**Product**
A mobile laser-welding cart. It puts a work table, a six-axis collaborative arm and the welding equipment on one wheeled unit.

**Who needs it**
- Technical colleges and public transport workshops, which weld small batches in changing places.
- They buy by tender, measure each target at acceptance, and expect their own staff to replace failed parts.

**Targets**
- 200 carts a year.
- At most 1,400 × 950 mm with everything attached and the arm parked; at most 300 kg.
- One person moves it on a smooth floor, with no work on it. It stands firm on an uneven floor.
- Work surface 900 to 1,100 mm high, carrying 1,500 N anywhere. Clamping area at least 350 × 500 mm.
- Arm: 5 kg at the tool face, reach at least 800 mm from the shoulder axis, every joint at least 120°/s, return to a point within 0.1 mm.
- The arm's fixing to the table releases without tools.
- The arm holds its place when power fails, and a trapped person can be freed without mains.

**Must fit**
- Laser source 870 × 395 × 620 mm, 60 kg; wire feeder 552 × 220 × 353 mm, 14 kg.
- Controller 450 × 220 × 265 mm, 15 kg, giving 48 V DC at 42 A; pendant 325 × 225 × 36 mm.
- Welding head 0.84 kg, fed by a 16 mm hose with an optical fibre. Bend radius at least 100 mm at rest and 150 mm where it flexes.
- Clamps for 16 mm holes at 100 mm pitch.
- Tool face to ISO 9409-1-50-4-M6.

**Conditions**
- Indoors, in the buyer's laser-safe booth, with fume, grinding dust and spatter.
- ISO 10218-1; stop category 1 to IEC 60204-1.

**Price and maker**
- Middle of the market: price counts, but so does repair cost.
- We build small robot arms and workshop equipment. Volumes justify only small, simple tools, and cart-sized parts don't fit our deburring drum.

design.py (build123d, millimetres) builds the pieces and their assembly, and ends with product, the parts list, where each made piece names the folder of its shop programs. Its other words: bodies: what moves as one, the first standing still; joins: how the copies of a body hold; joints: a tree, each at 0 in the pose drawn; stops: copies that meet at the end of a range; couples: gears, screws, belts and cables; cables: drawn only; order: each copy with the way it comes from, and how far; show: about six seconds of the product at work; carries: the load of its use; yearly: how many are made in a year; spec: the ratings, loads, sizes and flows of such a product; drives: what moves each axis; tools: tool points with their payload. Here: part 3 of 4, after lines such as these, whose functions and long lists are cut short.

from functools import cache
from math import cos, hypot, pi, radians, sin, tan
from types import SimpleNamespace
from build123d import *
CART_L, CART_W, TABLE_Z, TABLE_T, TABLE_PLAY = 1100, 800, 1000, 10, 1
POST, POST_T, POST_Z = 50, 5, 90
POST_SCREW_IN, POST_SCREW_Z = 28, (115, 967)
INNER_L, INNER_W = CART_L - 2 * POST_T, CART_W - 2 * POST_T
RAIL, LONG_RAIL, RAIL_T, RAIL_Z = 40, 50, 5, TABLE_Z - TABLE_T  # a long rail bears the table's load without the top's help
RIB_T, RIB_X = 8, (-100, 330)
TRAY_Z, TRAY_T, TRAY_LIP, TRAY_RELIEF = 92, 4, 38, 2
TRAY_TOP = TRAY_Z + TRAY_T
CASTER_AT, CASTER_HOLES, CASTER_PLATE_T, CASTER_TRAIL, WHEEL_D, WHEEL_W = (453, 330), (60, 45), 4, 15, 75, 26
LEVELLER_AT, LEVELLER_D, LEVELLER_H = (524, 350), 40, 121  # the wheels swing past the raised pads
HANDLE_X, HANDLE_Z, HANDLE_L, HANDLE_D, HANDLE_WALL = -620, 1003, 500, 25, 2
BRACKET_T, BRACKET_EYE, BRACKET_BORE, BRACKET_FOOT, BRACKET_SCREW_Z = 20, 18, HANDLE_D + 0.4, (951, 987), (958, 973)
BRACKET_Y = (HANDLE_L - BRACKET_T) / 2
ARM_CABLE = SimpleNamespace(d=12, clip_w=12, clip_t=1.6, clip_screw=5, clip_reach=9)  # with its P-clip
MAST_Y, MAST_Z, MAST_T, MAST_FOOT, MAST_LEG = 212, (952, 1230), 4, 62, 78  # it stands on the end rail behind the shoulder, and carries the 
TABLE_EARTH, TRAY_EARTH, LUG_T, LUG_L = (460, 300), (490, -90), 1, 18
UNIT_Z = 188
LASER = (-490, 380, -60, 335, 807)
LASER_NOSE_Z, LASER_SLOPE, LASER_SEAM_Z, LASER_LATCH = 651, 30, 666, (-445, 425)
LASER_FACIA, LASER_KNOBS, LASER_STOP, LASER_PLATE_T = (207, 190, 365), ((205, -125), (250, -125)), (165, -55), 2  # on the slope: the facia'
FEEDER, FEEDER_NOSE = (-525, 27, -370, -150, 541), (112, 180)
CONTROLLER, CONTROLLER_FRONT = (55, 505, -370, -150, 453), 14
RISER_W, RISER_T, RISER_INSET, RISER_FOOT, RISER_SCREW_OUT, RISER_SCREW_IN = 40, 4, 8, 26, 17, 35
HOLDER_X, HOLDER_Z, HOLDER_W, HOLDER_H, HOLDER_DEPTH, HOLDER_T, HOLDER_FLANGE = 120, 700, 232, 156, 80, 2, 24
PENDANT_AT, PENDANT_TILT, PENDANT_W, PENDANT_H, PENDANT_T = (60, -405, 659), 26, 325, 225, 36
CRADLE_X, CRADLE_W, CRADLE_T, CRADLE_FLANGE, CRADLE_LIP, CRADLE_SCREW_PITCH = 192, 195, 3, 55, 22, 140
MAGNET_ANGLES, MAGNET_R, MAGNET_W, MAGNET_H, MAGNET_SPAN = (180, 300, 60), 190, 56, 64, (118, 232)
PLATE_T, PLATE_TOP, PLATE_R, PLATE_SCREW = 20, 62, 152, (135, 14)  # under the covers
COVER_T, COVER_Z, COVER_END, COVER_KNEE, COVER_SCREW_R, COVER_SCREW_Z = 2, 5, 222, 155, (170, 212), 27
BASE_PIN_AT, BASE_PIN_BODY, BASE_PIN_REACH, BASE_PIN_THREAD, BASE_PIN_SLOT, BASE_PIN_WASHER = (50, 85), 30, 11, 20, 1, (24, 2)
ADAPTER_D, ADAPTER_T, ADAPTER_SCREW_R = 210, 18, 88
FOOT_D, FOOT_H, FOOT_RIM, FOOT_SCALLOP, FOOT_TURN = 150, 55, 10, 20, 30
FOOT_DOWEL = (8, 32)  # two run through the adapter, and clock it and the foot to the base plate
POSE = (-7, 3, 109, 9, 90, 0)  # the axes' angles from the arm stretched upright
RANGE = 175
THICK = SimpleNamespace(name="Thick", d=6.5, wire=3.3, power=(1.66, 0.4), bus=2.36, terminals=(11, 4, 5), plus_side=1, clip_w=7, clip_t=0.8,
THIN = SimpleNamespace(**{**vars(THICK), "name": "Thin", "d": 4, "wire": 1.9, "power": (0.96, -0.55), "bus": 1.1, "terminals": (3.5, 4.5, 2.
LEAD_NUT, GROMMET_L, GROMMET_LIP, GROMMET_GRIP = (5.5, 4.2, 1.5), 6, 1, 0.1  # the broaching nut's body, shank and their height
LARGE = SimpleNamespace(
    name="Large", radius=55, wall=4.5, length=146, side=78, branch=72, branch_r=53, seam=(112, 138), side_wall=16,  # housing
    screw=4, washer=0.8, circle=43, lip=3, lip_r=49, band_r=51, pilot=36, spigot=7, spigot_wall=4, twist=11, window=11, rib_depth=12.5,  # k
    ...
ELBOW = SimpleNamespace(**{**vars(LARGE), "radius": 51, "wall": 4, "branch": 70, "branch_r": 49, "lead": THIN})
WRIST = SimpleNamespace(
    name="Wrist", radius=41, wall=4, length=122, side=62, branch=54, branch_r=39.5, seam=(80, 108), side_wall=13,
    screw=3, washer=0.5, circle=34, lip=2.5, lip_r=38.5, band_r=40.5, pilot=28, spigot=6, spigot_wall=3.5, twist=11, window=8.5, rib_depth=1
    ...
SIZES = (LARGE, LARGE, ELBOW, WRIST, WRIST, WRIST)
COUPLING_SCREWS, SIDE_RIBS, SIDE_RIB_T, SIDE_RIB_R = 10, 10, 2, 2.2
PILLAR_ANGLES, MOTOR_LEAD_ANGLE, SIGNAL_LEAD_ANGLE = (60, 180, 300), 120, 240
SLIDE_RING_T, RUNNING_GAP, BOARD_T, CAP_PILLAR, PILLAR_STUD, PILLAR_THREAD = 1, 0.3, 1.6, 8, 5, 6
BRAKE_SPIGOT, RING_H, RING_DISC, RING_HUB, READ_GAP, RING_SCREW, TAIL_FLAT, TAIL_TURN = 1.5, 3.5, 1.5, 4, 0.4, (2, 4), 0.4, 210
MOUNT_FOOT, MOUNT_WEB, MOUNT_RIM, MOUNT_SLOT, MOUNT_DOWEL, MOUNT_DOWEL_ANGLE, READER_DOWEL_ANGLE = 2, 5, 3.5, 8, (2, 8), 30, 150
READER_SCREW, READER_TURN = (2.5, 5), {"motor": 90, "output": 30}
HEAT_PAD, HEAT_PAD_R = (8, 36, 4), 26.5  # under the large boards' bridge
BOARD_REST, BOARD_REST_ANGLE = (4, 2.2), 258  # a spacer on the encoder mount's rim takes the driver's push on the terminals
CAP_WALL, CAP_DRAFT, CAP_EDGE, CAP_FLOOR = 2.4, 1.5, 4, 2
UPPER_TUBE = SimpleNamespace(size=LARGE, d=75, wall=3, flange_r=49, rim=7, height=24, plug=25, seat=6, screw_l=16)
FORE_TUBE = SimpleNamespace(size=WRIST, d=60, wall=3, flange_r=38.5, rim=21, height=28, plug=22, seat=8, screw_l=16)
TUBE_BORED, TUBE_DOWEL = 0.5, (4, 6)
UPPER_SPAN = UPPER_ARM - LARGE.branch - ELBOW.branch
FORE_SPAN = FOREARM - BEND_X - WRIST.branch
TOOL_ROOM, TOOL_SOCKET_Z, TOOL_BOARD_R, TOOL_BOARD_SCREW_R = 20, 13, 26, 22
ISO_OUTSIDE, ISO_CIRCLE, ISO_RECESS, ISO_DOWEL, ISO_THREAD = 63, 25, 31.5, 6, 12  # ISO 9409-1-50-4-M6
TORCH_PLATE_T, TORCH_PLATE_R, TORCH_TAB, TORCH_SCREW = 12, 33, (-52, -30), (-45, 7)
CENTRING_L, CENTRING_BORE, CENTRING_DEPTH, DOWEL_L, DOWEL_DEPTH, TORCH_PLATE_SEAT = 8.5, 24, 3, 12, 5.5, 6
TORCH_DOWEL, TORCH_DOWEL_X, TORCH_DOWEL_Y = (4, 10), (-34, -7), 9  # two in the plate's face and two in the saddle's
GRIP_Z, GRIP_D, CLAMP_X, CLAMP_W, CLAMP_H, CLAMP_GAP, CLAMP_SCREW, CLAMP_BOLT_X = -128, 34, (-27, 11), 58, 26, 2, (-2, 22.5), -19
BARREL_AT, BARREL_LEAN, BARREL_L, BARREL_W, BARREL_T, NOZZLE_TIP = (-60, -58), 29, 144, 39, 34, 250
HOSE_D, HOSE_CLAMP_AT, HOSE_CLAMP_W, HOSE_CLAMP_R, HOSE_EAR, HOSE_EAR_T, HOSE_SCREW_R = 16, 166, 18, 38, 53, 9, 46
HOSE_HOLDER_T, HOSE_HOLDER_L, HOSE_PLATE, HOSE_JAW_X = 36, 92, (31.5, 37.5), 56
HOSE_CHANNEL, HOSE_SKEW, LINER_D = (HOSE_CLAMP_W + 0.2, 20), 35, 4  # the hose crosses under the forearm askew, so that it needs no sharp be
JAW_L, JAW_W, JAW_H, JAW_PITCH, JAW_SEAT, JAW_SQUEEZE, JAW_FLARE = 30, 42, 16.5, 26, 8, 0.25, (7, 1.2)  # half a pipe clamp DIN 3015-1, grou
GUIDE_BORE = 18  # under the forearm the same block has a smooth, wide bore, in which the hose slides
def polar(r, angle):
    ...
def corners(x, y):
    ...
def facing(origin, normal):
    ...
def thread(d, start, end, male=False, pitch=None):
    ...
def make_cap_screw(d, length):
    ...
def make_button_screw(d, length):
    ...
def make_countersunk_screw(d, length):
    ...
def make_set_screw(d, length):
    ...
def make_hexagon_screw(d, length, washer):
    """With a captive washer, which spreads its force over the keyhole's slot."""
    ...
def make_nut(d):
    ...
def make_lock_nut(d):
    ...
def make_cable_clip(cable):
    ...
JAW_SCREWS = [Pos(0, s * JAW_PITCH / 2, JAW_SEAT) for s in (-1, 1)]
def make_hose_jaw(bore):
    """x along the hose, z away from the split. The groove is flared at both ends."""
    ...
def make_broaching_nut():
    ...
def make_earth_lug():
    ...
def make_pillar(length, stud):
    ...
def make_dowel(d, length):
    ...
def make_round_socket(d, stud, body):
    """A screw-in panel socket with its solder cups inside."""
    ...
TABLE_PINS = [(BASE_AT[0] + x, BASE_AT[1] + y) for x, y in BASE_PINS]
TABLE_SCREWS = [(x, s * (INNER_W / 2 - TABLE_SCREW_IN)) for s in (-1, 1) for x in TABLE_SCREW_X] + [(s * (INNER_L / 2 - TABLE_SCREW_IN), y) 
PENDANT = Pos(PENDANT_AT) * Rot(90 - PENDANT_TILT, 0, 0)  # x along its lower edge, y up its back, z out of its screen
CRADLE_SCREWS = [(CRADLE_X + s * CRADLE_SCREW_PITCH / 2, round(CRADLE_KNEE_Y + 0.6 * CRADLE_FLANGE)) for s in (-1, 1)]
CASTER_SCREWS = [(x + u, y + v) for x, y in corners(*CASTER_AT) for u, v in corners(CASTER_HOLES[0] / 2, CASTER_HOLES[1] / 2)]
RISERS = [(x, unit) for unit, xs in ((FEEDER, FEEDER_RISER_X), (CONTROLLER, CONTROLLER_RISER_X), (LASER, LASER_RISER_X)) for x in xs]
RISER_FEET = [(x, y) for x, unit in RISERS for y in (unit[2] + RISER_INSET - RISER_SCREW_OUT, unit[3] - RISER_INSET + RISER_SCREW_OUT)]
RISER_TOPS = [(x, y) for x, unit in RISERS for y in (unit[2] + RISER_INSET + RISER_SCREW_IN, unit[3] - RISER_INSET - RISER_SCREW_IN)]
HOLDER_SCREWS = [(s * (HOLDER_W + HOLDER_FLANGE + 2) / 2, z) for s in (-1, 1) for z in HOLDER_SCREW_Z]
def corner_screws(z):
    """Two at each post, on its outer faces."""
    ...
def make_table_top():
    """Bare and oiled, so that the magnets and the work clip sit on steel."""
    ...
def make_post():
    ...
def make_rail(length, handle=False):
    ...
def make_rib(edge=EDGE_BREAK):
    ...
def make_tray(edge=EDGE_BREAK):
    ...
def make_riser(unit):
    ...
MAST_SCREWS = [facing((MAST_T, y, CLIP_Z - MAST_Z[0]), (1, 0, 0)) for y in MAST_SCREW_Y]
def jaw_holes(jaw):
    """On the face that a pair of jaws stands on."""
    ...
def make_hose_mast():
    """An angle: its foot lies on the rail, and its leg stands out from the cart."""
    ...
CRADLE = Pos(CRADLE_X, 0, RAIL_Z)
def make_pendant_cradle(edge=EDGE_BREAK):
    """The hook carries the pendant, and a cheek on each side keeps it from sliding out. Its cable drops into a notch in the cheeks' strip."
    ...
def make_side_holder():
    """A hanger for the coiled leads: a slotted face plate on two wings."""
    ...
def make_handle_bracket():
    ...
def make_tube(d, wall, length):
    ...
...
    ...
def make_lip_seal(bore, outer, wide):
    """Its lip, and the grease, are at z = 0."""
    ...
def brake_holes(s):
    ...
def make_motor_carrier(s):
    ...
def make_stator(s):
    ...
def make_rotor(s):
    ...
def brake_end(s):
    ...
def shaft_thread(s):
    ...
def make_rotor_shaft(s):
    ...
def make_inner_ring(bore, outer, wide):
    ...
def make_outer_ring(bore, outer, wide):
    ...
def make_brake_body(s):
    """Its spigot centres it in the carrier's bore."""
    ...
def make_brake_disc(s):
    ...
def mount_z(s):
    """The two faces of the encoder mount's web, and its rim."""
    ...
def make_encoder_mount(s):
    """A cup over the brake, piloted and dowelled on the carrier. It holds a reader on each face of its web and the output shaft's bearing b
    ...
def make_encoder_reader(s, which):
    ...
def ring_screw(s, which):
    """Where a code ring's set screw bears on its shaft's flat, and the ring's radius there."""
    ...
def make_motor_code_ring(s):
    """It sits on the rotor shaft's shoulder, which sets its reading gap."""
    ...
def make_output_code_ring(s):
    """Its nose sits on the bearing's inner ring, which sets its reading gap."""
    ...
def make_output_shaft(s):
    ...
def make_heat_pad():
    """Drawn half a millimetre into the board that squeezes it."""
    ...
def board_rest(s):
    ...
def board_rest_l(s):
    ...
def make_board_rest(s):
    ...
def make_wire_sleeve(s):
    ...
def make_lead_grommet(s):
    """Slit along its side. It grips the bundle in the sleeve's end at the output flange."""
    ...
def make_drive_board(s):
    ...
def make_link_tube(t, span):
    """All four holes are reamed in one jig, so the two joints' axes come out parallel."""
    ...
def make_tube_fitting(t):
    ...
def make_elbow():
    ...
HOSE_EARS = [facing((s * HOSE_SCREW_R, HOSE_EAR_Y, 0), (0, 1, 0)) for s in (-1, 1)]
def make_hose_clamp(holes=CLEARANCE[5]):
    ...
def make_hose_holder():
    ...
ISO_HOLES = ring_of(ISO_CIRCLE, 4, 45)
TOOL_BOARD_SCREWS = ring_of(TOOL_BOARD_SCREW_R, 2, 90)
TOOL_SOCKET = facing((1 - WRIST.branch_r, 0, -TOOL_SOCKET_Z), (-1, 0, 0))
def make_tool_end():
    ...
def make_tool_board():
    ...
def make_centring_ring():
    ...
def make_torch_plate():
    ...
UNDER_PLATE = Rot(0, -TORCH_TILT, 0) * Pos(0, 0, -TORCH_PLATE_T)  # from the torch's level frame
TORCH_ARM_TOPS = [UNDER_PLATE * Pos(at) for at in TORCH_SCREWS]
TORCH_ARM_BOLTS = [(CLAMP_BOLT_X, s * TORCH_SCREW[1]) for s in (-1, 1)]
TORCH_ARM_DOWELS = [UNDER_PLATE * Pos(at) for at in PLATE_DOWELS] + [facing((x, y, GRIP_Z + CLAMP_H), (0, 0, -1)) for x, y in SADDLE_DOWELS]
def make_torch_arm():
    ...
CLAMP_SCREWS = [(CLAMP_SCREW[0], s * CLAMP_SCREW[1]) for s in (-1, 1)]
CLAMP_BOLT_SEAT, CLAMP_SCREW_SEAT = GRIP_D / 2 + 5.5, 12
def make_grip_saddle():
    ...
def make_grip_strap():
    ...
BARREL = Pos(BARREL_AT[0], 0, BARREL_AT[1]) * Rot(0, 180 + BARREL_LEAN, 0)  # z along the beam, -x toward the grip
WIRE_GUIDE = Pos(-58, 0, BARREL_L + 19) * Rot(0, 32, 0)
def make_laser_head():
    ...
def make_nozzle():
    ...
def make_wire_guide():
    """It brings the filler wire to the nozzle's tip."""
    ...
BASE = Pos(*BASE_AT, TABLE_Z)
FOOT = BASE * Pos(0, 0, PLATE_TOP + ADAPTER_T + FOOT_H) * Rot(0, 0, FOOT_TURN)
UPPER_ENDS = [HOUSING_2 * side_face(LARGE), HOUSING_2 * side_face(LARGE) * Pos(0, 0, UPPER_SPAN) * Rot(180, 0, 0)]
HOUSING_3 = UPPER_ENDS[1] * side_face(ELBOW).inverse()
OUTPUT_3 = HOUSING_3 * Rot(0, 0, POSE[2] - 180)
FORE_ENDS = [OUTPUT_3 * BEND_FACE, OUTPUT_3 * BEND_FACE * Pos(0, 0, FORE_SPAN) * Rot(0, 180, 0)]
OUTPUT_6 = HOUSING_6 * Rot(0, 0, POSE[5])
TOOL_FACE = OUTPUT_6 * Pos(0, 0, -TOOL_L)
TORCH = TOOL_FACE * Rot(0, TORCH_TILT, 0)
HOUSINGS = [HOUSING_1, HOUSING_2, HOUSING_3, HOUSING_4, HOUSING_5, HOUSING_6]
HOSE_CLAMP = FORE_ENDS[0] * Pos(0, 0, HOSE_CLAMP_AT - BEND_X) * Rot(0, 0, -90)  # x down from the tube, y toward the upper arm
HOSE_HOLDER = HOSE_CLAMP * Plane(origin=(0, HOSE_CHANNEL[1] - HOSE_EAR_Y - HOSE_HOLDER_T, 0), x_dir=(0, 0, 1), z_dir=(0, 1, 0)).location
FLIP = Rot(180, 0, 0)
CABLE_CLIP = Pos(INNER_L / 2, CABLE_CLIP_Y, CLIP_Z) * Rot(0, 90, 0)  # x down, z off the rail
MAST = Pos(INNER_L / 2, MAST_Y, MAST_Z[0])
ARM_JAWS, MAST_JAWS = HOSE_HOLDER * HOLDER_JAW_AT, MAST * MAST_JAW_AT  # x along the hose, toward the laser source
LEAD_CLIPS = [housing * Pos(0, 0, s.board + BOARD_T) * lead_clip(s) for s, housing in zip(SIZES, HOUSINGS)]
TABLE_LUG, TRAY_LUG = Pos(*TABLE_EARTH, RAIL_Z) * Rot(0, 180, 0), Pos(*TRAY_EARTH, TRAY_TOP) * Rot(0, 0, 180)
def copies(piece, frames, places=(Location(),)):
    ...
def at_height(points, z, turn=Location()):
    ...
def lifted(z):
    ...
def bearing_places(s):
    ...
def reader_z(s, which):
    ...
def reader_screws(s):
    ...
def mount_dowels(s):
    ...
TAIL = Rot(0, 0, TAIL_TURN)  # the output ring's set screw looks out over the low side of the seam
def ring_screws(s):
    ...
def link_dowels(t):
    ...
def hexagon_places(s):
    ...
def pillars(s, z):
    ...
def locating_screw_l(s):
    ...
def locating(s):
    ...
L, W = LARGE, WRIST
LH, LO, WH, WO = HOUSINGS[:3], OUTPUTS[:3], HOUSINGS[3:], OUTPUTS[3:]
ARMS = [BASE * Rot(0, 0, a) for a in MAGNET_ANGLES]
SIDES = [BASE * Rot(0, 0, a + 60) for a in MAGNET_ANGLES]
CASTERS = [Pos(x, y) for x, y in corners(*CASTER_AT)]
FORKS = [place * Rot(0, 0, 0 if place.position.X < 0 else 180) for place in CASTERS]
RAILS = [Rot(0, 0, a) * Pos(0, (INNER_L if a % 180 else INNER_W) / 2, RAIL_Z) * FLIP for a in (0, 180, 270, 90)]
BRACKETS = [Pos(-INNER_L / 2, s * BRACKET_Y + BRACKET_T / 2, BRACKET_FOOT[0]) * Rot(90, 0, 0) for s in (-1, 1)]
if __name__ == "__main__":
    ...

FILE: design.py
    HOLDER = Pos(HOLDER_X, LASER[2], HOLDER_Z)
    GRIP = TORCH * Pos(0, 0, GRIP_Z)
    assembly = Compound(children=[
        Pos(0, 0, RAIL_Z) * make_table_top(),  # Table top-1
        *copies(make_post(), [Pos(x, y, POST_Z) * Rot(0, 0, 90 * k) for k, (x, y) in enumerate(corners(CART_L / 2, CART_W / 2))]),  # Post
        *copies(make_rail(INNER_L), RAILS[:2]),  # Long rail
        RAILS[2] * make_rail(INNER_W),  # End rail-1
        RAILS[3] * make_rail(INNER_W, True),  # Handle rail-1
        *copies(make_rib(), [Pos(x - RIB_T / 2, 0, RAIL_Z) * Plane.YZ.location for x in RIB_X]),  # Rib
        Pos(0, 0, TRAY_Z) * make_tray(),  # Tray-1
        *copies(make_countersunk_screw(8, 25), at_height(TABLE_SCREWS, TABLE_Z)),  # Table screw
        *copies(make_lock_nut(8), at_height(TABLE_SCREWS, RAIL_Z - RAIL_T, FLIP)),  # Table nut
        *copies(make_button_screw(8, 20), corner_screws(POST_SCREW_Z[1])),  # Rail screw
        *copies(make_lock_nut(8), corner_screws(POST_SCREW_Z[1]), [Pos(0, 0, -POST_T - RAIL_T) * FLIP]),  # Rail nut
        *copies(make_button_screw(8, 20), corner_screws(POST_SCREW_Z[0])),  # Tray screw
        *copies(make_lock_nut(8), corner_screws(POST_SCREW_Z[0]), [Pos(0, 0, -POST_T - TRAY_T) * FLIP]),  # Tray nut
        *copies(make_caster_plate(), CASTERS),  # Caster plate
        *copies(make_caster_fork(), FORKS),  # Caster fork
        *copies(make_caster_wheel(), FORKS, [Pos(CASTER_TRAIL, 0, WHEEL_D / 2) * Rot(90, 0, 0)]),  # Caster wheel
        *copies(make_button_screw(6, 16), at_height(CASTER_SCREWS, TRAY_Z - CASTER_PLATE_T, FLIP)),  # Caster screw
        *copies(make_lock_nut(6), at_height(CASTER_SCREWS, TRAY_TOP)),  # Caster nut
        *copies(make_levelling_foot(), at_height(corners(*LEVELLER_AT), 0)),  # Levelling foot
        *copies(make_nut(12), at_height(corners(*LEVELLER_AT), TRAY_Z, FLIP) + at_height(corners(*LEVELLER_AT), TRAY_TOP)),  # Levelling nut
        *copies(make_handle_bracket(), BRACKETS),  # Handle bracket
        Pos(HANDLE_X, HANDLE_L / 2, HANDLE_Z) * Rot(90, 0, 0) * make_tube(HANDLE_D, HANDLE_WALL, HANDLE_L),  # Handle tube-1
        *copies(make_tube_plug(), [facing((HANDLE_X, s * HANDLE_L / 2, HANDLE_Z), (0, s, 0)) for s in (-1, 1)]),  # Handle plug
        *copies(make_cap_screw(6, 16), [facing((RAIL_T - INNER_L / 2, s * BRACKET_Y, z), (1, 0, 0)) for s in (-1, 1) for z in BRACKET_SCREW_Z]),  # Handle screw
        *copies(make_set_screw(5, 5), [facing((HANDLE_X - HANDLE_D / 2 - 5, s * BRACKET_Y, HANDLE_Z - 1), (-1, 0, 0)) for s in (-1, 1)]),  # Handle set screw
        *copies(make_riser(FEEDER), [Pos(x, (unit[2] + unit[3]) / 2, TRAY_TOP) for x, unit in RISERS[:4]]),  # Riser
        *copies(make_riser(LASER), [Pos(x, (unit[2] + unit[3]) / 2, TRAY_TOP) for x, unit in RISERS[4:]]),  # Long riser
        *copies(make_button_screw(6, 16), at_height(RISER_FEET, TRAY_TOP + RISER_T)),  # Riser screw
        *copies(make_lock_nut(6), at_height(RISER_FEET, TRAY_Z, FLIP)),  # Riser nut
        CABLE_CLIP * make_cable_clip(ARM_CABLE),  # Cable clip-1
        CABLE_CLIP * Pos(0, 0, ARM_CABLE.clip_t) * make_button_screw(5, 8),  # Clip screw-1
        MAST * make_hose_mast(),  # Hose mast-1
        *copies(make_button_screw(6, 20), [MAST], MAST_SCREWS),  # Mast screw
        *copies(make_lock_nut(6), [MAST * place for place in MAST_SCREWS], [Pos(0, 0, -MAST_T - RAIL_T) * FLIP]),  # Mast nut
        *copies(make_hose_jaw(HOSE_D - 2 * JAW_SQUEEZE), [MAST_JAWS], [FLIP, Location()]),  # Hose jaw
        *copies(make_cap_screw(6, 40), [MAST_JAWS], JAW_SCREWS),  # Mast jaw screw
        *copies(make_lock_nut(6), jaw_holes(MAST_JAWS), [Pos(0, 0, -MAST_T) * FLIP]),  # Mast jaw nut
        *copies(make_earth_lug(), [TABLE_LUG, TRAY_LUG]),  # Earth lug
        TABLE_LUG * Pos(0, 0, LUG_T) * make_button_screw(5, 6),  # Table earth screw-1
        TRAY_LUG * Pos(0, 0, -TRAY_T) * FLIP * make_button_screw(5, 12),  # Tray earth screw-1
        TRAY_LUG * Pos(0, 0, LUG_T) * make_lock_nut(5),  # Earth nut-1
        *copies(make_button_screw(6, 12), at_height(RISER_TOPS, UNIT_Z - RISER_T, FLIP)),  # Unit screw
        Location() * make_laser_case(),  # Laser case-1
        Location() * make_laser_hood(),  # Laser hood-1
        LASER_PANEL * make_laser_screen(),  # Laser panel-1
        LASER_PANEL * Pos(*LASER_STOP, LASER_PLATE_T) * make_stop_button(),  # Laser stop button-1
        *copies(make_laser_handle(), [Pos((LASER_PANEL * Pos(105, y, 0)).position) * Pos(0, 0, -36) for y in (-90, 90)]),  # Laser handle
        side_plane(LASER[2]).location * Pos(LASER_LATCH) * make_laser_latch(),  # Laser latch-1
        HOLDER * make_side_holder(),  # Side holder-1
        *copies(make_button_screw(6, 12), [HOLDER * facing((x, -HOLDER_T, z), (0, -1, 0)) for x, z in HOLDER_SCREWS]),  # Holder screw
        Location() * make_wire_feeder(),  # Wire feeder-1
        Location() * make_controller_case(),  # Controller case-1
        Location() * make_controller_front(),  # Controller front-1
        CRADLE * make_pendant_cradle(),  # Pendant cradle-1
        *copies(make_countersunk_screw(8, 25), at_height(CRADLE_SCREWS, TABLE_Z)),  # Cradle screw
        *copies(make_lock_nut(8), at_height(CRADLE_SCREWS, RAIL_Z - CRADLE_T, FLIP)),  # Cradle nut
        PENDANT * make_pendant_shell(),  # Pendant shell-1
        PENDANT * make_pendant_bezel(),  # Pendant bezel-1

        PENDANT * Pos(*PENDANT_SCREEN[:2], PENDANT_T - 2) * make_pendant_screen(),  # Pendant screen-1
        PENDANT * Pos(*PENDANT_STOP, PENDANT_T) * make_stop_button(),  # Stop button-1
        PENDANT * Pos(*PENDANT_POWER, PENDANT_T) * make_pendant_key(17),  # Power key-1
        *copies(make_pendant_key(11), [PENDANT * Pos(284, 42 + 16 * k, PENDANT_T) for k in range(5)]),  # Pendant key

        BASE * Pos(0, 0, PLATE_TOP) * make_base_plate(),  # Base plate-1
        *copies(make_base_pin(), at_height(TABLE_PINS, TABLE_Z)),  # Base pin
        *copies(make_base_pin_washer(), at_height(TABLE_PINS, RAIL_Z, FLIP)),  # Base pin washer
        *copies(make_cap_screw(8, 20), at_height(TABLE_PINS, RAIL_Z - BASE_PIN_WASHER[1], FLIP)),  # Base pin screw
        *copies(make_magnet_body(), ARMS),  # Magnet body
        *copies(make_magnet_lever(), ARMS, [Pos(MAGNET_R, 0)]),  # Magnet lever
        *copies(make_cap_screw(8, 25), ARMS, at_height(PLATE_SCREWS, PLATE_TOP - 8.5)),  # Magnet screw
        *copies(make_base_cover(), SIDES),  # Base cover
        *copies(make_button_screw(4, 8), SIDES, cover_screws()),  # Cover screw
        BASE * Pos(0, 0, PLATE_TOP) * make_adapter(),  # Adapter-1
        *copies(make_cap_screw(8, 25), [BASE], at_height(ADAPTER_SCREWS, PLATE_TOP + ADAPTER_T - 8.5)),  # Adapter screw
        *copies(make_dowel(*FOOT_DOWEL), [BASE], at_height(ADAPTER_DOWELS, PLATE_TOP - FOOT_DOWEL_IN)),  # Foot dowel
        FOOT * make_foot(),  # Foot-1
        *copies(make_cap_screw(8, 25), [FOOT], at_height(FOOT_SCREWS, FOOT_RIM - FOOT_H)),  # Foot screw
        FOOT * FOOT_SOCKET * make_round_socket(20, 12, 20),  # Foot socket-1

        *copies(make_housing(LARGE), LH[:2]),  # Large housing
        HOUSING_3 * make_housing(ELBOW),  # Elbow housing-1
        *copies(make_cap(LARGE), LH[:2]),  # Large cap
        HOUSING_3 * make_cap(ELBOW),  # Elbow cap-1
        *copies(make_gasket(LARGE), LH[:2], [seam_plane(LARGE).location]),  # Large gasket
        HOUSING_3 * seam_plane(ELBOW).location * make_gasket(ELBOW),  # Elbow gasket-1
        *copies(make_output_flange(L), LO),  # Large output flange
        *copies(make_slide_ring(L), LO, lifted(slide_ring_z(L))),  # Large slide ring
        *copies(make_band(L), LO),  # Large band
        *copies(make_output_shaft(L), LH, [TAIL]),  # Large output shaft
        *copies(make_wire_sleeve(L), LO),  # Large wire sleeve
        *copies(make_reducer_case(L), LH),  # Large output bearing outer ring
        *copies(make_output_ring(L), LO),  # Large output bearing inner ring
        *copies(make_circular_spline(L), LH),  # Large circular spline
        *copies(make_flexspline(L), LO),  # Large flexspline
        *copies(make_wave_generator(L), LH),  # Large wave generator
        *copies(make_shaft_nut(L), LH, lifted(nut_z(L))),  # Large shaft nut
        *copies(make_lip_seal(*L.inner_seal), LH, [Pos(0, 0, inner_seal_z(L) + L.inner_seal[2]) * FLIP]),  # Large inner seal
        *copies(make_o_ring(L), LH, lifted(L.gear - 0.6)),  # Large O-ring
        *copies(make_bearing_plate(L), LH),  # Large bearing plate
        *copies(make_lip_seal(*L.seal), LH, lifted(L.bearing_z - L.seal[2] - 0.4)),  # Large lip seal
        *copies(make_motor_carrier(L), LH),  # Large motor carrier
        *copies(make_stator(L), LH),  # Large stator
        *copies(make_rotor(L), LH),  # Large rotor
        *copies(make_rotor_shaft(L), LH),  # Large rotor shaft
        *copies(make_inner_ring(*L.bearing), LH, bearing_places(L)),  # Large rotor bearing inner
        *copies(make_outer_ring(*L.bearing), LH, bearing_places(L)),  # Large rotor bearing outer
        *copies(make_brake_body(L), LH),  # Large brake body
        *copies(make_brake_disc(L), LH),  # Large brake disc
        *copies(make_encoder_mount(L), LH),  # Large encoder mount
        *copies(make_dowel(*MOUNT_DOWEL), LH, mount_dowels(L)),  # Large mount dowel
        *copies(make_encoder_reader(L, "motor"), LH, lifted(reader_z(L, "motor"))),  # Large motor encoder
        *copies(make_motor_code_ring(L), LH),  # Large motor code ring
        *copies(make_encoder_reader(L, "output"), LH, lifted(reader_z(L, "output"))),  # Large output encoder
        *copies(make_output_code_ring(L), LH, [TAIL]),  # Large output code ring
        *copies(make_button_screw(*READER_SCREW), LH, reader_screws(L)),  # Large reader screw
        *copies(make_set_screw(*RING_SCREW), LH, ring_screws(L)),  # Large ring screw
        *copies(make_inner_ring(*L.tail), LH, lifted(mount_z(L)[1] - L.tail[2])),  # Large tail bearing inner
        *copies(make_outer_ring(*L.tail), LH, lifted(mount_z(L)[1] - L.tail[2])),  # Large tail bearing outer
        *copies(make_heat_pad(), LH, [Rot(0, 0, MOTOR_LEAD_ANGLE) * Pos(HEAT_PAD_R, 0, mount_z(L)[2])]),  # Heat pad
        *copies(make_board_rest(L), LH, [board_rest(L)]),  # Large board rest
        *copies(make_drive_board(L), LH[:2], lifted(L.board)),  # Large drive board
        HOUSING_3 * Pos(0, 0, ELBOW.board) * make_drive_board(ELBOW),  # Elbow drive board-1
        *copies(make_lead_grommet(L), LO[:2]),  # Large lead grommet
        OUTPUT_3 * make_lead_grommet(ELBOW),  # Elbow lead grommet-1
        *copies(make_pillar(L.board - L.back, PILLAR_STUD + MOUNT_FOOT), LH, pillars(L, L.back)),  # Large board pillar
        *copies(make_pillar(CAP_PILLAR, PILLAR_STUD), LH, pillars(L, L.board + BOARD_T)),  # Large cap pillar
        *copies(make_button_screw(3, 6), LH, pillars(L, cap_seat(L) + CAP_FLOOR)),  # Large cap screw
        *copies(make_cap_screw(L.brake_screw, L.brake_screw_l), LH, at_height(brake_holes(L), brake_end(L))),  # Large brake screw
        *copies(make_cap_screw(L.screw, L.unit_screw_l), LH, at_height(unit_holes(L), unit_screw_z(L), FLIP)),  # Large reducer screw
        *copies(make_cap_screw(L.flange_screw, L.flange_screw_l), LO, at_height(flange_holes(L), L.flange_screw, FLIP)),  # Large flange screw
        *copies(make_hexagon_screw(L.screw, coupling_screw_l(L), L.washer), LO, hexagon_places(L)),  # Large coupling screw
        *copies(make_set_screw(L.screw, locating_screw_l(L)), LO + UPPER_ENDS, locating(L)),  # Large locating screw

        *copies(make_housing(W), WH),  # Wrist housing
        *copies(make_cap(W), WH),  # Wrist cap
        *copies(make_gasket(W), WH, [seam_plane(W).location]),  # Wrist gasket
        *copies(make_output_flange(W), WO),  # Wrist output flange
        *copies(make_slide_ring(W), WO, lifted(slide_ring_z(W))),  # Wrist slide ring
        *copies(make_band(W), WO),  # Wrist band
        *copies(make_output_shaft(W), WH, [TAIL]),  # Wrist output shaft
        *copies(make_wire_sleeve(W), WO),  # Wrist wire sleeve
        *copies(make_reducer_case(W), WH),  # Wrist output bearing outer ring
        *copies(make_output_ring(W), WO),  # Wrist output bearing inner ring
        *copies(make_circular_spline(W), WH),  # Wrist circular spline
        *copies(make_flexspline(W), WO),  # Wrist flexspline
        *copies(make_wave_generator(W), WH),  # Wrist wave generator
        *copies(make_shaft_nut(W), WH, lifted(nut_z(W))),  # Wrist shaft nut
        *copies(make_lip_seal(*W.inner_seal), WH, [Pos(0, 0, inner_seal_z(W) + W.inner_seal[2]) * FLIP]),  # Wrist inner seal
        *copies(make_o_ring(W), WH, lifted(W.gear - 0.6)),  # Wrist O-ring
        *copies(make_bearing_plate(W), WH),  # Wrist bearing plate
        *copies(make_lip_seal(*W.seal), WH, lifted(W.bearing_z - W.seal[2] - 0.4)),  # Wrist lip seal
        *copies(make_motor_carrier(W), WH),  # Wrist motor carrier
        *copies(make_stator(W), WH),  # Wrist stator
        *copies(make_rotor(W), WH),  # Wrist rotor
        *copies(make_rotor_shaft(W), WH),  # Wrist rotor shaft
        *copies(make_inner_ring(*W.bearing), WH, bearing_places(W)),  # Wrist rotor bearing inner
        *copies(make_outer_ring(*W.bearing), WH, bearing_places(W)),  # Wrist rotor bearing outer
        *copies(make_brake_body(W), WH),  # Wrist brake body
        *copies(make_brake_disc(W), WH),  # Wrist brake disc
        *copies(make_encoder_mount(W), WH),  # Wrist encoder mount
        *copies(make_dowel(*MOUNT_DOWEL), WH, mount_dowels(W)),  # Wrist mount dowel
        *copies(make_encoder_reader(W, "motor"), WH, lifted(reader_z(W, "motor"))),  # Wrist motor encoder
        *copies(make_motor_code_ring(W), WH),  # Wrist motor code ring
        *copies(make_encoder_reader(W, "output"), WH, lifted(reader_z(W, "output"))),  # Wrist output encoder
        *copies(make_output_code_ring(W), WH, [TAIL]),  # Wrist output code ring
        *copies(make_button_screw(*READER_SCREW), WH, reader_screws(W)),  # Wrist reader screw
        *copies(make_set_screw(*RING_SCREW), WH, ring_screws(W)),  # Wrist ring screw
        *copies(make_inner_ring(*W.tail), WH, lifted(mount_z(W)[1] - W.tail[2])),  # Wrist tail bearing inner
        *copies(make_outer_ring(*W.tail), WH, lifted(mount_z(W)[1] - W.tail[2])),  # Wrist tail bearing outer
        *copies(make_board_rest(W), WH, [board_rest(W)]),  # Wrist board rest
        *copies(make_drive_board(W), WH, lifted(W.board)),  # Wrist drive board
        *copies(make_lead_grommet(W), WO),  # Wrist lead grommet
        *copies(make_pillar(W.board - W.back, PILLAR_STUD + MOUNT_FOOT), WH, pillars(W, W.back)),  # Wrist board pillar
        *copies(make_pillar(CAP_PILLAR, PILLAR_STUD), WH, pillars(W, W.board + BOARD_T)),  # Wrist cap pillar
        *copies(make_button_screw(3, 6), WH, pillars(W, cap_seat(W) + CAP_FLOOR)),  # Wrist cap screw
        *copies(make_cap_screw(W.brake_screw, W.brake_screw_l), WH, at_height(brake_holes(W), brake_end(W))),  # Wrist brake screw
        *copies(make_cap_screw(W.screw, W.unit_screw_l), WH, at_height(unit_holes(W), unit_screw_z(W), FLIP)),  # Wrist reducer screw
        *copies(make_cap_screw(W.flange_screw, W.flange_screw_l), WO, at_height(flange_holes(W), W.flange_screw, FLIP)),  # Wrist flange screw
        *copies(make_hexagon_screw(W.screw, coupling_screw_l(W), W.washer), WO, hexagon_places(W)),  # Wrist coupling screw
        *copies(make_set_screw(W.screw, locating_screw_l(W)), WO + FORE_ENDS, locating(W)),  # Wrist locating screw

        *copies(make_cable_clip(THICK), LEAD_CLIPS[:2]),  # Thick lead clip
        *copies(make_cable_clip(THIN), LEAD_CLIPS[2:]),  # Thin lead clip
        *copies(make_button_screw(3, 5), LEAD_CLIPS, lifted(THICK.clip_t)),  # Lead clip screw
        *copies(make_broaching_nut(), LEAD_CLIPS, lifted(-BOARD_T)),  # Lead clip nut

        UPPER_ENDS[0] * Pos(0, 0, UPPER_TUBE.height) * make_link_tube(UPPER_TUBE, UPPER_SPAN),  # Upper arm tube-1
        *copies(make_tube_fitting(UPPER_TUBE), UPPER_ENDS),  # Upper arm fitting
        *copies(make_dowel(*TUBE_DOWEL), UPPER_ENDS, link_dowels(UPPER_TUBE)),  # Upper arm dowel
        *copies(make_cap_screw(L.screw, UPPER_TUBE.screw_l), UPPER_ENDS, at_height(coupling_holes(L), UPPER_TUBE.seat)),  # Upper arm screw
        OUTPUT_3 * make_elbow(),  # Elbow-1
        FORE_ENDS[0] * Pos(0, 0, FORE_TUBE.height) * make_link_tube(FORE_TUBE, FORE_SPAN),  # Forearm tube-1
        *copies(make_tube_fitting(FORE_TUBE), FORE_ENDS),  # Forearm fitting
        *copies(make_dowel(*TUBE_DOWEL), FORE_ENDS, link_dowels(FORE_TUBE)),  # Forearm dowel
        *copies(make_cap_screw(W.screw, FORE_TUBE.screw_l), FORE_ENDS, at_height(coupling_holes(W), FORE_TUBE.seat)),  # Forearm screw
        HOSE_CLAMP * make_hose_clamp(5),  # Hose clamp back-1
        HOSE_CLAMP * Rot(0, 0, 180) * make_hose_clamp(),  # Hose clamp-1
        HOSE_HOLDER * make_hose_holder(),  # Hose holder-1
        HOSE_CLAMP * Rot(0, 0, 180) * HOSE_EARS[1] * make_cap_screw(5, 20),  # Hose clamp screw-1
        HOSE_CLAMP * Rot(0, 0, 180) * HOSE_EARS[0] * Pos(0, 0, HOSE_HOLDER_T - HOSE_CHANNEL[1]) * make_cap_screw(5, 35),  # Hose holder screw-1
        *copies(make_hose_jaw(GUIDE_BORE), [ARM_JAWS], [FLIP, Location()]),  # Hose guide
        *copies(make_cap_screw(6, 30), [ARM_JAWS], JAW_SCREWS),  # Arm jaw screw

        OUTPUT_6 * make_tool_end(),  # Tool end-1
        OUTPUT_6 * Pos(0, 0, -TOOL_ROOM) * make_tool_board(),  # Tool board-1
        *copies(make_button_screw(3, 6), [OUTPUT_6], at_height(TOOL_BOARD_SCREWS, BOARD_T - TOOL_ROOM)),  # Tool board screw
        OUTPUT_6 * TOOL_SOCKET * make_round_socket(8, 9, 8),  # Tool socket-1
        TOOL_FACE * Pos(ISO_CIRCLE, 0, -DOWEL_DEPTH) * make_dowel(ISO_DOWEL, DOWEL_L),  # Tool dowel-1
        TOOL_FACE * Pos(0, 0, -CENTRING_DEPTH) * make_centring_ring(),  # Centring ring-1
        TORCH * UNDER_PLATE * make_torch_plate(),  # Torch plate-1
        *copies(make_cap_screw(6, 16), [TORCH * UNDER_PLATE], at_height(ISO_HOLES, TORCH_PLATE_SEAT, FLIP)),  # Torch plate screw
        TORCH * make_torch_arm(),  # Torch arm-1
        *copies(make_dowel(*TORCH_DOWEL), [TORCH * place for place in TORCH_ARM_DOWELS], lifted(-TORCH_DOWEL[1] / 2)),  # Torch dowel
        *copies(make_cap_screw(5, 20), [TORCH * place for place in TORCH_ARM_TOPS], lifted(TORCH_PLATE_T)),  # Torch arm screw
        GRIP * make_grip_saddle(),  # Grip saddle-1
        *copies(make_cap_screw(5, 12), [GRIP], at_height(TORCH_ARM_BOLTS, CLAMP_BOLT_SEAT, FLIP)),  # Saddle screw
        GRIP * FLIP * make_grip_strap(),  # Grip strap-1
        *copies(make_cap_screw(5, 25), [GRIP * FLIP], at_height(CLAMP_SCREWS, CLAMP_SCREW_SEAT)),  # Strap screw
        TORCH * make_laser_head(),  # Laser head-1
        TORCH * BARREL * make_nozzle(),  # Nozzle-1
        TORCH * BARREL * WIRE_GUIDE * make_wire_guide(),  # Wire guide-1
    ])


# ================================================================ product
LINKS = ["cart", "shoulder", "upper arm", "forearm", "wrist 1", "wrist 2", "tool"]
HOUSING_LINK = ["shoulder", "upper arm", "upper arm", "forearm", "wrist 1", "wrist 2"]
OUTPUT_LINK = ["cart", "shoulder", "forearm", "wrist 1", "wrist 2", "tool"]
FRAME_PAINT, ORANGE, BLACK_ANODISED, SILVER, CAP_GREY = "#4a4b4e paint", "#f0922d paint", "black anodised", "aluminium", "#38383b plastic"


def point(frame, x=0, y=0, z=0):
    return [round(v, 3) for v in (frame * Pos(x, y, z)).position]


def way(frame, x=0, y=0, z=1):
    return [round(v, 5) for v in ((frame * Pos(x, y, z)).position - frame.position).normalized()]


def named(piece, count, group=0):
    return [f"{piece}-{group * count + k + 1}" for k in range(count)]


def of(j, piece, count=1):
    """The copies of a module's piece in joint j."""
    if j == 2 and piece in ("housing", "cap", "gasket", "drive board", "lead grommet"):
        return [f"Elbow {piece}-1"]
    return named(f"{SIZES[j].name} {piece}", count, j % 3)


def one(j, piece):
    return of(j, piece)[0]


def heat_pad(j):
    return named("Heat pad", 1, j) if j < 3 else []


def clip_set(j):
    """The clip of the shaft's leads in joint j, its screw and its nut."""
    return [f"{SIZES[j].lead.name} lead clip-{j + 1 if j < 2 else j - 1}", f"Lead clip screw-{j + 1}", f"Lead clip nut-{j + 1}"]


def made(name, material, finish, **more):
    return {name: {"folder": name.lower().replace(" ", "_"), "material": material, "finish": finish, **more}}


def bought(name, what, finish=None, grams=None, **more):
    return {name: {"bought": what, **({"finish": finish} if finish else {}), **({"grams": grams} if grams else {}), **more}}


def screws(name, standard, d, length, finish="blackened steel"):
    return bought(name, f"{standard} M{d}x{length}", finish)


def lock_nuts(name, d):
    return bought(name, f"ISO7040 M{d}", "zinc steel")


def dowels(name, d, length):
    return bought(name, f"ISO2338 {d}x{length}")


def pillar(name, length, stud):
    return bought(name, f"hexagon stand-off M3 x {length}, male-female", "zinc steel", material="steel", threads=[thread(3, (0, 0, 0), (0, 0, -stud), True), thread(3, (0, 0, length), (0, 0, length - PILLAR_THREAD))])


def lip_seal(name, sizes):
    return bought(name, "radial shaft seal {} x {} x {}".format(*sizes), "black rubber", material="rubber NBR")


def p_clip(name, cable):
    return bought(name, f"P-clip {cable.d}, for M{cable.clip_screw}", "black plastic", material="PA6")


def grommet(name, s):
    return bought(f"{name} lead grommet", f"slit cable grommet {s.sleeve} x {s.lead.d}", "black rubber", material="rubber NBR")


def ring_thread(s, which):
    place, r = ring_screw(s, which)
    return [thread(RING_SCREW[0], point(place, z=r - place.position.X), point(place))]


def module_pieces(s, gear, motor, brake, grams):
    n, (start, end) = s.name, shaft_thread(s)
    # The reducer is a catalogue gear set in a sealed unit built to the arm maker's sizes
    reducer = f"strain wave reducer unit, hollow, with crossed-roller output bearing, {s.ratio}:1, {gear}"
    motor, brake = f"frameless servo motor 48 V with winding thermistor, {motor}", f"spring-applied disc brake 48 V {brake}"
    encoder, bearing = "absolute magnetic ring encoder, 19 bit, 3.3 V, bore ", "BEARING " + {25: "6805", 17: "6803"}[s.bearing[0]]
    tail = "thin ball bearing {}-ZZ, {} x {} x {}".format({15: "6702", 10: "6700"}[s.tail[0]], *s.tail)
    return {
        **made(f"{n} output flange", "aluminium 7075-T6", BLACK_ANODISED), **made(f"{n} slide ring", "acetal (POM)", "black plastic"), **made(f"{n} band", "rubber NBR", "black rubber"),
        **made(f"{n} output shaft", "stainless steel 304", "stainless steel"), **made(f"{n} bearing plate", "aluminium 6061-T6", SILVER), **made(f"{n} motor carrier", "aluminium 6061-T6", SILVER),
        **made(f"{n} rotor shaft", "alloy steel 42CrMo4", "steel", threads=[thread(2 * s.shaft_end, (0, 0, start), (0, 0, end), True, s.nut_pitch)]),
        **made(f"{n} encoder mount", "aluminium 6061-T6", SILVER), **made(f"{n} drive board", "FR4", "green plastic"),
        **bought(f"{n} wire sleeve", f"nylon tube {s.tube[1]} x {s.sleeve}", "white plastic", material="PA6"), **grommet(n, s),
        **bought(f"{n} board rest", "nylon spacer {} x {} x {:g}".format(*BOARD_REST, board_rest_l(s)), "white plastic", material="PA6"),
        **bought(f"{n} output bearing outer ring", reducer, "steel", grams[0]),
        **bought(f"{n} output bearing inner ring", reducer, "steel", grams[1], threads=[thread(s.flange_screw, (x, y, s.hub), (x, y, s.hub + s.flange_screw_l - 2)) for x, y in flange_holes(s)]),
        **bought(f"{n} circular spline", reducer, "steel", grams[2]), **bought(f"{n} flexspline", reducer, "steel", grams[3]), **bought(f"{n} wave generator", reducer, "steel", grams[4]),
        **bought(f"{n} shaft nut", f"thin hexagon nut M{2 * s.shaft_end:g} x {s.nut_pitch:g}, {s.nut[0]} across flats", "blackened steel", material="steel", threads=[thread(2 * s.shaft_end, (0, 0, 0), (0, 0, s.nut[1]), pitch=s.nut_pitch)]),
        **bought(f"{n} O-ring", f"ORING {s.oring}x1.5", "black rubber", material="rubber NBR"), **lip_seal(f"{n} lip seal", s.seal), **lip_seal(f"{n} inner seal", s.inner_seal),
        **bought(f"{n} stator", motor, "copper", grams[5]), **bought(f"{n} rotor", motor, "blackened steel", grams[6]),
        **bought(f"{n} rotor bearing inner", bearing), **bought(f"{n} rotor bearing outer", bearing),
        **bought(f"{n} tail bearing inner", tail, "steel", material="steel"), **bought(f"{n} tail bearing outer", tail, "steel", material="steel"),
        **bought(f"{n} brake body", brake, "zinc steel", grams[7]), **bought(f"{n} brake disc", brake, "blackened steel", grams[8]),
        **bought(f"{n} motor encoder", f"{encoder}{s.inner_seal[0]}", "blue plastic", 6), **bought(f"{n} motor code ring", f"{encoder}{s.inner_seal[0]}", "blackened steel", material="steel", threads=ring_thread(s, "motor")),
        **bought(f"{n} output encoder", f"{encoder}{s.tail[0]}", "blue plastic", 6), **bought(f"{n} output code ring", f"{encoder}{s.tail[0]}", "blackened steel", material="steel", threads=ring_thread(s, "output")),
        **screws(f"{n} reader screw", "ISO7380", *READER_SCREW), **screws(f"{n} ring screw", "ISO4026", *RING_SCREW), **dowels(f"{n} mount dowel", *MOUNT_DOWEL),
        **pillar(f"{n} board pillar", s.board - s.back, PILLAR_STUD + MOUNT_FOOT), **pillar(f"{n} cap pillar", CAP_PILLAR, PILLAR_STUD),
        **screws(f"{n} cap screw", "ISO7380", 3, 6), **screws(f"{n} brake screw", "ISO4762", s.brake_screw, s.brake_screw_l), **screws(f"{n} reducer screw", "ISO4762", s.screw, s.unit_screw_l),
        **screws(f"{n} flange screw", "ISO4762", s.flange_screw, s.flange_screw_l),
        **bought(f"{n} coupling screw", f"hexagon screw M{s.screw} x {coupling_screw_l(s)} with captive washer, class 10.9", "blackened steel", material="steel",
                 threads=[thread(s.screw, (0, 0, 0), (0, 0, s.washer - coupling_screw_l(s)), True)]),
        **screws(f"{n} locating screw", "ISO4026", s.screw, locating_screw_l(s))}


def unit_threads(unit):
    return [thread(6, (x, y, UNIT_Z), (x, y, UNIT_Z + 12)) for x, y in unit_screws(unit)]


CASTER_UNIT, MAGNET_UNIT = "swivel caster, polyurethane wheel 75, plate 60 x 75, 120 kg", "switchable permanent magnet, 3000 N, with detent lever"
LASER_UNIT = "fibre laser welding source 1.5 kW, 230 V 32 A with circuit breaker, two-channel interlock"
CONTROLLER_UNIT = ("robot controller 230 V with mains fuse, 48 V 42 A fused output with 0.1 s hold-up, brake chopper with resistor, "
                   "two-channel category 1 stop circuit with a switched and fused 48 V 1 A stop line, safety-rated joint travel limits, battery-fed brake release key")
PENDANT_UNIT, HEAD_UNIT = "teach pendant 12 inch, 24 V, with two-channel emergency stop", "wobble laser welding head with nozzle and wire guide"
# The arm's socket screws are class 12.9. The shaft nuts, and screws in tapped holes, are set with medium threadlocker, except those of the caps and the earth lug.
PIECES = {
    **made("Table top", "structural steel S355", "steel"), **made("Post", "mild steel S235", FRAME_PAINT), **made("Long rail", "mild steel S235", FRAME_PAINT),
    **made("End rail", "mild steel S235", FRAME_PAINT), **made("Handle rail", "mild steel S235", FRAME_PAINT), **made("Rib", "mild steel S235", FRAME_PAINT), **made("Tray", "mild steel S235", FRAME_PAINT),
    **made("Handle bracket", "aluminium 6061-T6", FRAME_PAINT), **made("Handle tube", "aluminium 6063-T6", BLACK_ANODISED), **bought("Handle plug", "ribbed tube plug 25", "black plastic", material="TPE"),
    **made("Riser", "mild steel S235", FRAME_PAINT), **made("Long riser", "mild steel S235", FRAME_PAINT), **made("Side holder", "steel DC01", "#333335 paint"), **made("Pendant cradle", "mild steel S235", "#333335 paint"),
    **screws("Table screw", "ISO10642", 8, 25), **screws("Rail screw", "ISO7380", 8, 20, "zinc steel"), **screws("Tray screw", "ISO7380", 8, 20, "zinc steel"),
    **lock_nuts("Table nut", 8), **lock_nuts("Rail nut", 8), **lock_nuts("Tray nut", 8), **lock_nuts("Caster nut", 6), **lock_nuts("Riser nut", 6), **lock_nuts("Earth nut", 5),
    **p_clip("Cable clip", ARM_CABLE), **screws("Clip screw", "ISO7380", 5, 8),
    **made("Hose mast", "mild steel S235", FRAME_PAINT), **screws("Mast screw", "ISO7380", 6, 20), **lock_nuts("Mast nut", 6), **screws("Mast jaw screw", "ISO4762", 6, 40), **lock_nuts("Mast jaw nut", 6),
    **bought("Hose jaw", f"pipe clamp half DIN 3015-1, group 2, for {HOSE_D}", "black plastic", material="PA6"),
    **bought("Earth lug", "crimp ring terminal M5, 6 mm2", "nickel", material="copper"), **screws("Table earth screw", "ISO7380", 5, 6, "zinc steel"), **screws("Tray earth screw", "ISO7380", 5, 12, "zinc steel"),
    **screws("Caster screw", "ISO7380", 6, 16, "zinc steel"), **screws("Handle screw", "ISO4762", 6, 16), **screws("Handle set screw", "ISO4026", 5, 5), **screws("Riser screw", "ISO7380", 6, 16),
    **screws("Unit screw", "ISO7380", 6, 12), **screws("Holder screw", "ISO7380", 6, 12), **screws("Cradle screw", "ISO10642", 8, 25), **lock_nuts("Cradle nut", 8),
    **bought("Caster plate", CASTER_UNIT, "zinc steel", 170), **bought("Caster fork", CASTER_UNIT, "zinc steel", 190), **bought("Caster wheel", CASTER_UNIT, "black plastic", 120),
    **bought("Levelling foot", f"levelling foot M12 x 100, pad {LEVELLER_D}", "zinc steel", 160, material="steel", threads=[thread(12, (0, 0, 21), (0, 0, LEVELLER_H), True)]), **bought("Levelling nut", "ISO4032 M12", "zinc steel"),
    **bought("Laser case", LASER_UNIT, "#26282d paint", 52000, threads=unit_threads(LASER)),
    **bought("Laser hood", LASER_UNIT, "#58595b paint", 7000, threads=[thread(6, (HOLDER_X + x, LASER[2], HOLDER_Z + z), (HOLDER_X + x, LASER[2] + 12, HOLDER_Z + z)) for x, z in HOLDER_SCREWS]),
    **bought("Laser panel", LASER_UNIT, "#9a9a9c plastic", 600), **bought("Laser stop button", LASER_UNIT, "#c8262e plastic", 40),
    **bought("Laser handle", LASER_UNIT, "chrome", 200), **bought("Laser latch", LASER_UNIT, "zinc steel", 30),
    **bought("Wire feeder", "four-roll wire feeder for laser welding, 24 V 60 W", "#c8262e paint", 14000, threads=unit_threads(FEEDER)),
    **bought("Controller case", CONTROLLER_UNIT, "#1f1f21 paint", 14200, threads=unit_threads(CONTROLLER)), **bought("Controller front", CONTROLLER_UNIT, "white plastic", 800),
    **bought("Pendant shell", PENDANT_UNIT, "#b4b4b6 plastic", 1200), **bought("Pendant bezel", PENDANT_UNIT, "black plastic", 200), **bought("Pendant screen", PENDANT_UNIT, "#4c4c4e plastic", 340),
    **bought("Stop button", PENDANT_UNIT, "#c8262e plastic", 40), **bought("Power key", PENDANT_UNIT, "white plastic", 2), **bought("Pendant key", PENDANT_UNIT, "#b4b4b6 plastic", 2),

    **made("Base plate", "aluminium 6061-T6", SILVER), **made("Base cover", "aluminium 5052-H32", "#e6e6e9 paint"), **made("Adapter", "aluminium 6061-T6", SILVER), **made("Foot", "aluminium 6061-T6", SILVER),
    **bought("Magnet body", MAGNET_UNIT, "blackened steel", 2200, material="steel", threads=[thread(8, (x, y, PLATE_TOP - PLATE_T), (x, y, PLATE_TOP - PLATE_T - 16)) for x, y in PLATE_SCREWS]
             + [thread(4, (r, s * MAGNET_W / 2, COVER_SCREW_Z), (r, s * (MAGNET_W / 2 - 7.5), COVER_SCREW_Z)) for s in (-1, 1) for r in COVER_SCREW_R]),
    **bought("Magnet lever", MAGNET_UNIT, "blackened steel", 450),
    **screws("Magnet screw", "ISO4762", 8, 25), **screws("Cover screw", "ISO7380", 4, 8), **screws("Adapter screw", "ISO4762", 8, 25, "zinc steel"), **screws("Foot screw", "ISO4762", 8, 25, "zinc steel"),
    **made("Base pin", "steel C45", "blackened steel"), **bought("Base pin washer", "plain washer 8.4 x {} x {}".format(*BASE_PIN_WASHER), "zinc steel", material="steel"), **screws("Base pin screw", "ISO4762", 8, 20),
    **dowels("Foot dowel", *FOOT_DOWEL), **bought("Foot socket", "keyed round socket, M20 mount with face seal, 48 V: two 30 A contacts a pole and four for signals", "nickel", 45, threads=[thread(20, (0, 0, 0), (0, 0, -12), True)]),

    **made("Large housing", "aluminium A356", ORANGE), **made("Elbow housing", "aluminium A356", ORANGE), **made("Wrist housing", "aluminium A356", ORANGE), **made("Elbow", "aluminium A356", ORANGE),
    **made("Large cap", "ABS", CAP_GREY), **made("Elbow cap", "ABS", CAP_GREY), **made("Wrist cap", "ABS", CAP_GREY),
    **made("Large gasket", "foam", "black rubber"), **made("Elbow gasket", "foam", "black rubber"), **made("Wrist gasket", "foam", "black rubber"),
    # J1 to J3 are rated at the reducer's limit for the average torque, which J2 nears only with 5 kg at full reach; the brake's 288 N m is a momentary load
    **module_pieces(LARGE, "size 25 high-torque type: 87 N m at 2000 rpm, 140 average, 217 repeated, 395 momentary", "500 W, 1.55 N m rated, 4.5 N m peak", "4 W, 2.4 N m", (520, 330, 450, 150, 170, 480, 170, 190, 35)),
    **module_pieces(WRIST, "size 17: 24 N m at 2000 rpm, 39 average, 54 repeated, 110 momentary", "150 W, 0.48 N m rated, 1.4 N m peak", "3 W, 0.5 N m", (190, 120, 240, 60, 70, 150, 50, 75, 15)),
    **made("Elbow drive board", "FR4", "green plastic"), **grommet("Elbow", ELBOW), **p_clip("Thick lead clip", THICK), **p_clip("Thin lead clip", THIN), **screws("Lead clip screw", "ISO7380", 3, 5),
    **bought("Lead clip nut", "broaching nut KF2-M3 for circuit boards", "zinc steel", material="steel", threads=[thread(3, (0, 0, LEAD_NUT[2]), (0, 0, -LEAD_NUT[2]))]),
    **bought("Heat pad", "thermal gap pad {} x {} x {}, 5 W/mK, self-adhesive".format(*HEAT_PAD), "grey rubber", material="silicone"),
    **made("Upper arm tube", "aluminium 6061-T6", BLACK_ANODISED), **made("Forearm tube", "aluminium 6061-T6", BLACK_ANODISED),
    **made("Upper arm fitting", "aluminium 6061-T6", BLACK_ANODISED), **made("Forearm fitting", "aluminium 6061-T6", BLACK_ANODISED),

    **dowels("Upper arm dowel", *TUBE_DOWEL), **dowels("Forearm dowel", *TUBE_DOWEL), **screws("Upper arm screw", "ISO4762", LARGE.screw, UPPER_TUBE.screw_l), **screws("Forearm screw", "ISO4762", WRIST.screw, FORE_TUBE.screw_l),
    **made("Hose clamp", "aluminium 6061-T6", BLACK_ANODISED), **made("Hose clamp back", "aluminium 6061-T6", BLACK_ANODISED), **made("Hose holder", "aluminium 6061-T6", BLACK_ANODISED),
    **screws("Hose clamp screw", "ISO4762", 5, 20), **screws("Hose holder screw", "ISO4762", 5, 35), **screws("Arm jaw screw", "ISO4762", 6, 30),
    **bought("Hose guide", f"sliding hose guide half DIN 3015-1, group 2, smooth bore {GUIDE_BORE}", "black plastic", material="PA6"),

    **made("Tool end", "aluminium 6061-T6", SILVER), **made("Tool board", "FR4", "green plastic"), **screws("Tool board screw", "ISO7380", 3, 6),
    **bought("Tool socket", "keyed round socket M8, eight poles, 24 V 0.8 A", "nickel", 6, threads=[thread(8, (0, 0, 0), (0, 0, -9), True, 1)]), **dowels("Tool dowel", ISO_DOWEL, DOWEL_L), **dowels("Torch dowel", *TORCH_DOWEL),
    **made("Centring ring", "aluminium 6061-T6", SILVER), **made("Torch plate", "aluminium 6061-T6", SILVER), **made("Torch arm", "aluminium 6061-T6", SILVER),
    **made("Grip saddle", "aluminium 6061-T6", SILVER), **made("Grip strap", "aluminium 6061-T6", SILVER),
    **screws("Torch plate screw", "ISO4762", 6, 16, "zinc steel"), **screws("Torch arm screw", "ISO4762", 5, 20, "zinc steel"), **screws("Saddle screw", "ISO4762", 5, 12, "zinc steel"), **screws("Strap screw", "ISO4762", 5, 25, "zinc steel"),
    **bought("Laser head", HEAD_UNIT, "#3a3a3c paint", 780, threads=[thread(10, point(BARREL, z=BARREL_L + 24), point(BARREL, z=BARREL_L + 12), pitch=1), thread(4, point(BARREL * WIRE_GUIDE, z=20), point(BARREL * WIRE_GUIDE))]),
    **bought("Nozzle", HEAD_UNIT, "stainless steel", 45, threads=[thread(10, (0, 0, BARREL_L + 24), (0, 0, BARREL_L + 12), True, 1)]),
    **bought("Wire guide", HEAD_UNIT, "stainless steel", 10, threads=[thread(4, (0, 0, 20), (0, 0, 0), True)])}

BODIES = {link: [] for link in LINKS}
BODIES["upper arm"] += ["Upper arm tube-1", *named("Upper arm fitting", 2), *named("Upper arm dowel", 4), *named("Upper arm screw", 2 * COUPLING_SCREWS), "Large locating screw-4", "Large locating screw-5"]
BODIES["forearm"] += ["Elbow-1", "Forearm tube-1", *named("Forearm fitting", 2), *named("Forearm dowel", 4), *named("Forearm screw", 2 * COUPLING_SCREWS), "Wrist locating screw-4", "Wrist locating screw-5",
                      "Hose clamp-1", "Hose clamp back-1", "Hose holder-1", "Hose clamp screw-1", "Hose holder screw-1", *named("Hose guide", 2), *named("Arm jaw screw", 2)]
BODIES["tool"] += ["Tool end-1", "Tool board-1", *named("Tool board screw", 2), "Tool socket-1", "Tool dowel-1", "Centring ring-1", "Torch plate-1", *named("Torch plate screw", 4), "Torch arm-1",
                   *named("Torch dowel", 4), *named("Torch arm screw", 2), "Grip saddle-1", *named("Saddle screw", 2), "Grip strap-1", *named("Strap screw", 2), "Laser head-1", "Nozzle-1", "Wire guide-1"]
JOINS = [[rib, rail, "weld"] for rib in named("Rib", 2) for rail in named("Long rail", 2)]  # MAG fillets
JOINS += [[plug, "Handle tube-1", "press"] for plug in named("Handle plug", 2)] + [[magnet, "Table top-1", "magnet"] for magnet in named("Magnet body", 3)]
JOINS += [[fitting, f"{link} tube-1", "glue"] for link in ("Upper arm", "Forearm") for fitting in named(f"{link} fitting", 2)]  # structural epoxy
JOINS += [[dowel, f"{link} tube-1", "glue"] for link in ("Upper arm", "Forearm") for dowel in named(f"{link} dowel", 4)]
JOINS += [["Pendant shell-1", "Pendant cradle-1", "rests"], ["Grip saddle-1", "Laser head-1", "clamp"], ["Grip strap-1", "Laser head-1", "clamp"]]
JOINS += [[half, "Forearm tube-1", "clamp"] for half in ("Hose clamp-1", "Hose clamp back-1")]
JOINS += [["Tool dowel-1", "Torch plate-1", "glue"], *[[dowel, "Torch arm-1", "glue"] for dowel in named("Torch dowel", 4)], *[[dowel, "Adapter-1", "glue"] for dowel in named("Foot dowel", 2)]]
JOINS += [[pad, mount, "glue"] for pad, mount in zip(named("Heat pad", 3), named("Large encoder mount", 3))]
JOINTS, COUPLES, DRIVES, STOPS = [], [], [], []

for j, (s, housing) in enumerate(zip(SIZES, HOUSINGS)):
    axis, rotor, turns_housing = f"J{j + 1}", f"J{j + 1} rotor", j < 2
    BODIES[HOUSING_LINK[j]] += [copy for piece, count in (("housing", 1), ("cap", 1), ("gasket", 1), ("output bearing outer ring", 1), ("circular spline", 1), ("O-ring", 1), ("bearing plate", 1), ("lip seal", 1), ("motor carrier", 1), ("stator", 1),
                                                          ("rotor bearing outer", 2), ("brake body", 1), ("encoder mount", 1), ("mount dowel", 2), ("motor encoder", 1), ("output encoder", 1), ("reader screw", 4), ("tail bearing outer", 1),
                                                          ("drive board", 1), ("board rest", 1), ("board pillar", 3), ("cap pillar", 3), ("cap screw", 3), ("brake screw", 3), ("reducer screw", s.unit_screws)) for copy in of(j, piece, count)] + heat_pad(j) + clip_set(j)
    BODIES[OUTPUT_LINK[j]] += [copy for piece, count in (("output flange", 1), ("slide ring", 1), ("band", 1), ("output shaft", 1), ("wire sleeve", 1), ("output bearing inner ring", 1), ("flexspline", 1), ("inner seal", 1), ("tail bearing inner", 1),
                                                         ("output code ring", 1), ("lead grommet", 1), ("flange screw", s.flange_screws), ("coupling screw", COUPLING_SCREWS), ("locating screw", 1)) for copy in of(j, piece, count)] + of(j, "ring screw", 2)[1:]
    BODIES[rotor] = [one(j, piece) for piece in ("rotor shaft", "rotor", "wave generator", "shaft nut", "brake disc", "motor code ring")] + of(j, "rotor bearing inner", 2) + of(j, "ring screw", 2)[:1]
    JOINS += [[one(j, a), one(j, b), how] for a, b, how in (
        ("gasket", "housing", "glue"), ("stator", "motor carrier", "press"), ("rotor", "rotor shaft", "glue"), ("output shaft", "output flange", "press"), ("tail bearing inner", "output shaft", "press"),
        ("wire sleeve", "output shaft", "glue"), ("band", "slide ring", "press"), ("band", "output flange", "press"), ("lip seal", "bearing plate", "press"), ("inner seal", "flexspline", "press"),
        ("lead grommet", "wire sleeve", "press"), ("board rest", "encoder mount", "glue"))]
    JOINS.append([clip_set(j)[2], one(j, "drive board"), "press"])
    JOINS += [[ring, one(j, "rotor shaft"), "press"] for ring in of(j, "rotor bearing inner", 2)]
    JOINS += [[dowel, one(j, seat), "glue"] for dowel, seat in zip(of(j, "mount dowel", 2), ("motor carrier", "encoder mount"))]
    JOINS += [[ring, one(j, seat), "glue"] for ring, seat in zip(of(j, "rotor bearing outer", 2), ("bearing plate", "motor carrier"))]  # retaining compound
    sense = -1 if j == 3 else 1
    # The ranges are the bare arm's; on the cart the controller narrows them to what the table and the hose's slack allow
    JOINTS += [{"name": axis, "type": "hinge", "on": LINKS[j], "moves": LINKS[j + 1], "at": point(housing, z=s.hub + 8), "axis": way(housing, z=sense), "range": [-RANGE - POSE[j], RANGE - POSE[j]]},
               {"name": rotor, "type": "hinge", "on": HOUSING_LINK[j], "moves": rotor, "at": point(housing, z=s.bearing_z + 2), "axis": way(housing, z=sense)}]
    COUPLES.append({"follows": rotor, "drive": axis, "ratio": s.ratio if turns_housing else -s.ratio, "between": [one(j, "wave generator"), one(j, "flexspline")], "unit": True})
    DRIVES.append({"joint": axis, "by": [one(j, "stator"), one(j, "rotor")], "rated": s.rated, "peak": s.peak, "speed": s.speed, "brake": True})

for k, angle in enumerate(MAGNET_ANGLES, 1):
    lever, pair = f"magnet switch {k}", [f"Magnet body-{k}", f"Magnet lever-{k}"]
    BODIES[lever] = pair[1:]
    JOINTS.append({"name": lever, "type": "hinge", "on": "cart", "moves": lever, "at": point(BASE, *polar(MAGNET_R, angle), MAGNET_H - 5), "axis": [0, 0, -1], "range": [0, 180], "holds_by": pair})
    STOPS += [{"joint": lever, "at": end, "between": pair} for end in (0, 180)]

for k, (x, y) in enumerate(corners(*CASTER_AT), 1):
    BODIES[f"swivel {k}"], BODIES[f"wheel {k}"] = [f"Caster fork-{k}"], [f"Caster wheel-{k}"]
    JOINTS += [{"name": f"swivel {k}", "type": "hinge", "on": "cart", "moves": f"swivel {k}", "at": [x, y, TRAY_Z - 9], "axis": [0, 0, 1]},
               {"name": f"wheel {k}", "type": "hinge", "on": f"swivel {k}", "moves": f"wheel {k}", "at": [x - CASTER_TRAIL * x / abs(x), y, WHEEL_D / 2], "axis": [0, 1, 0]}]
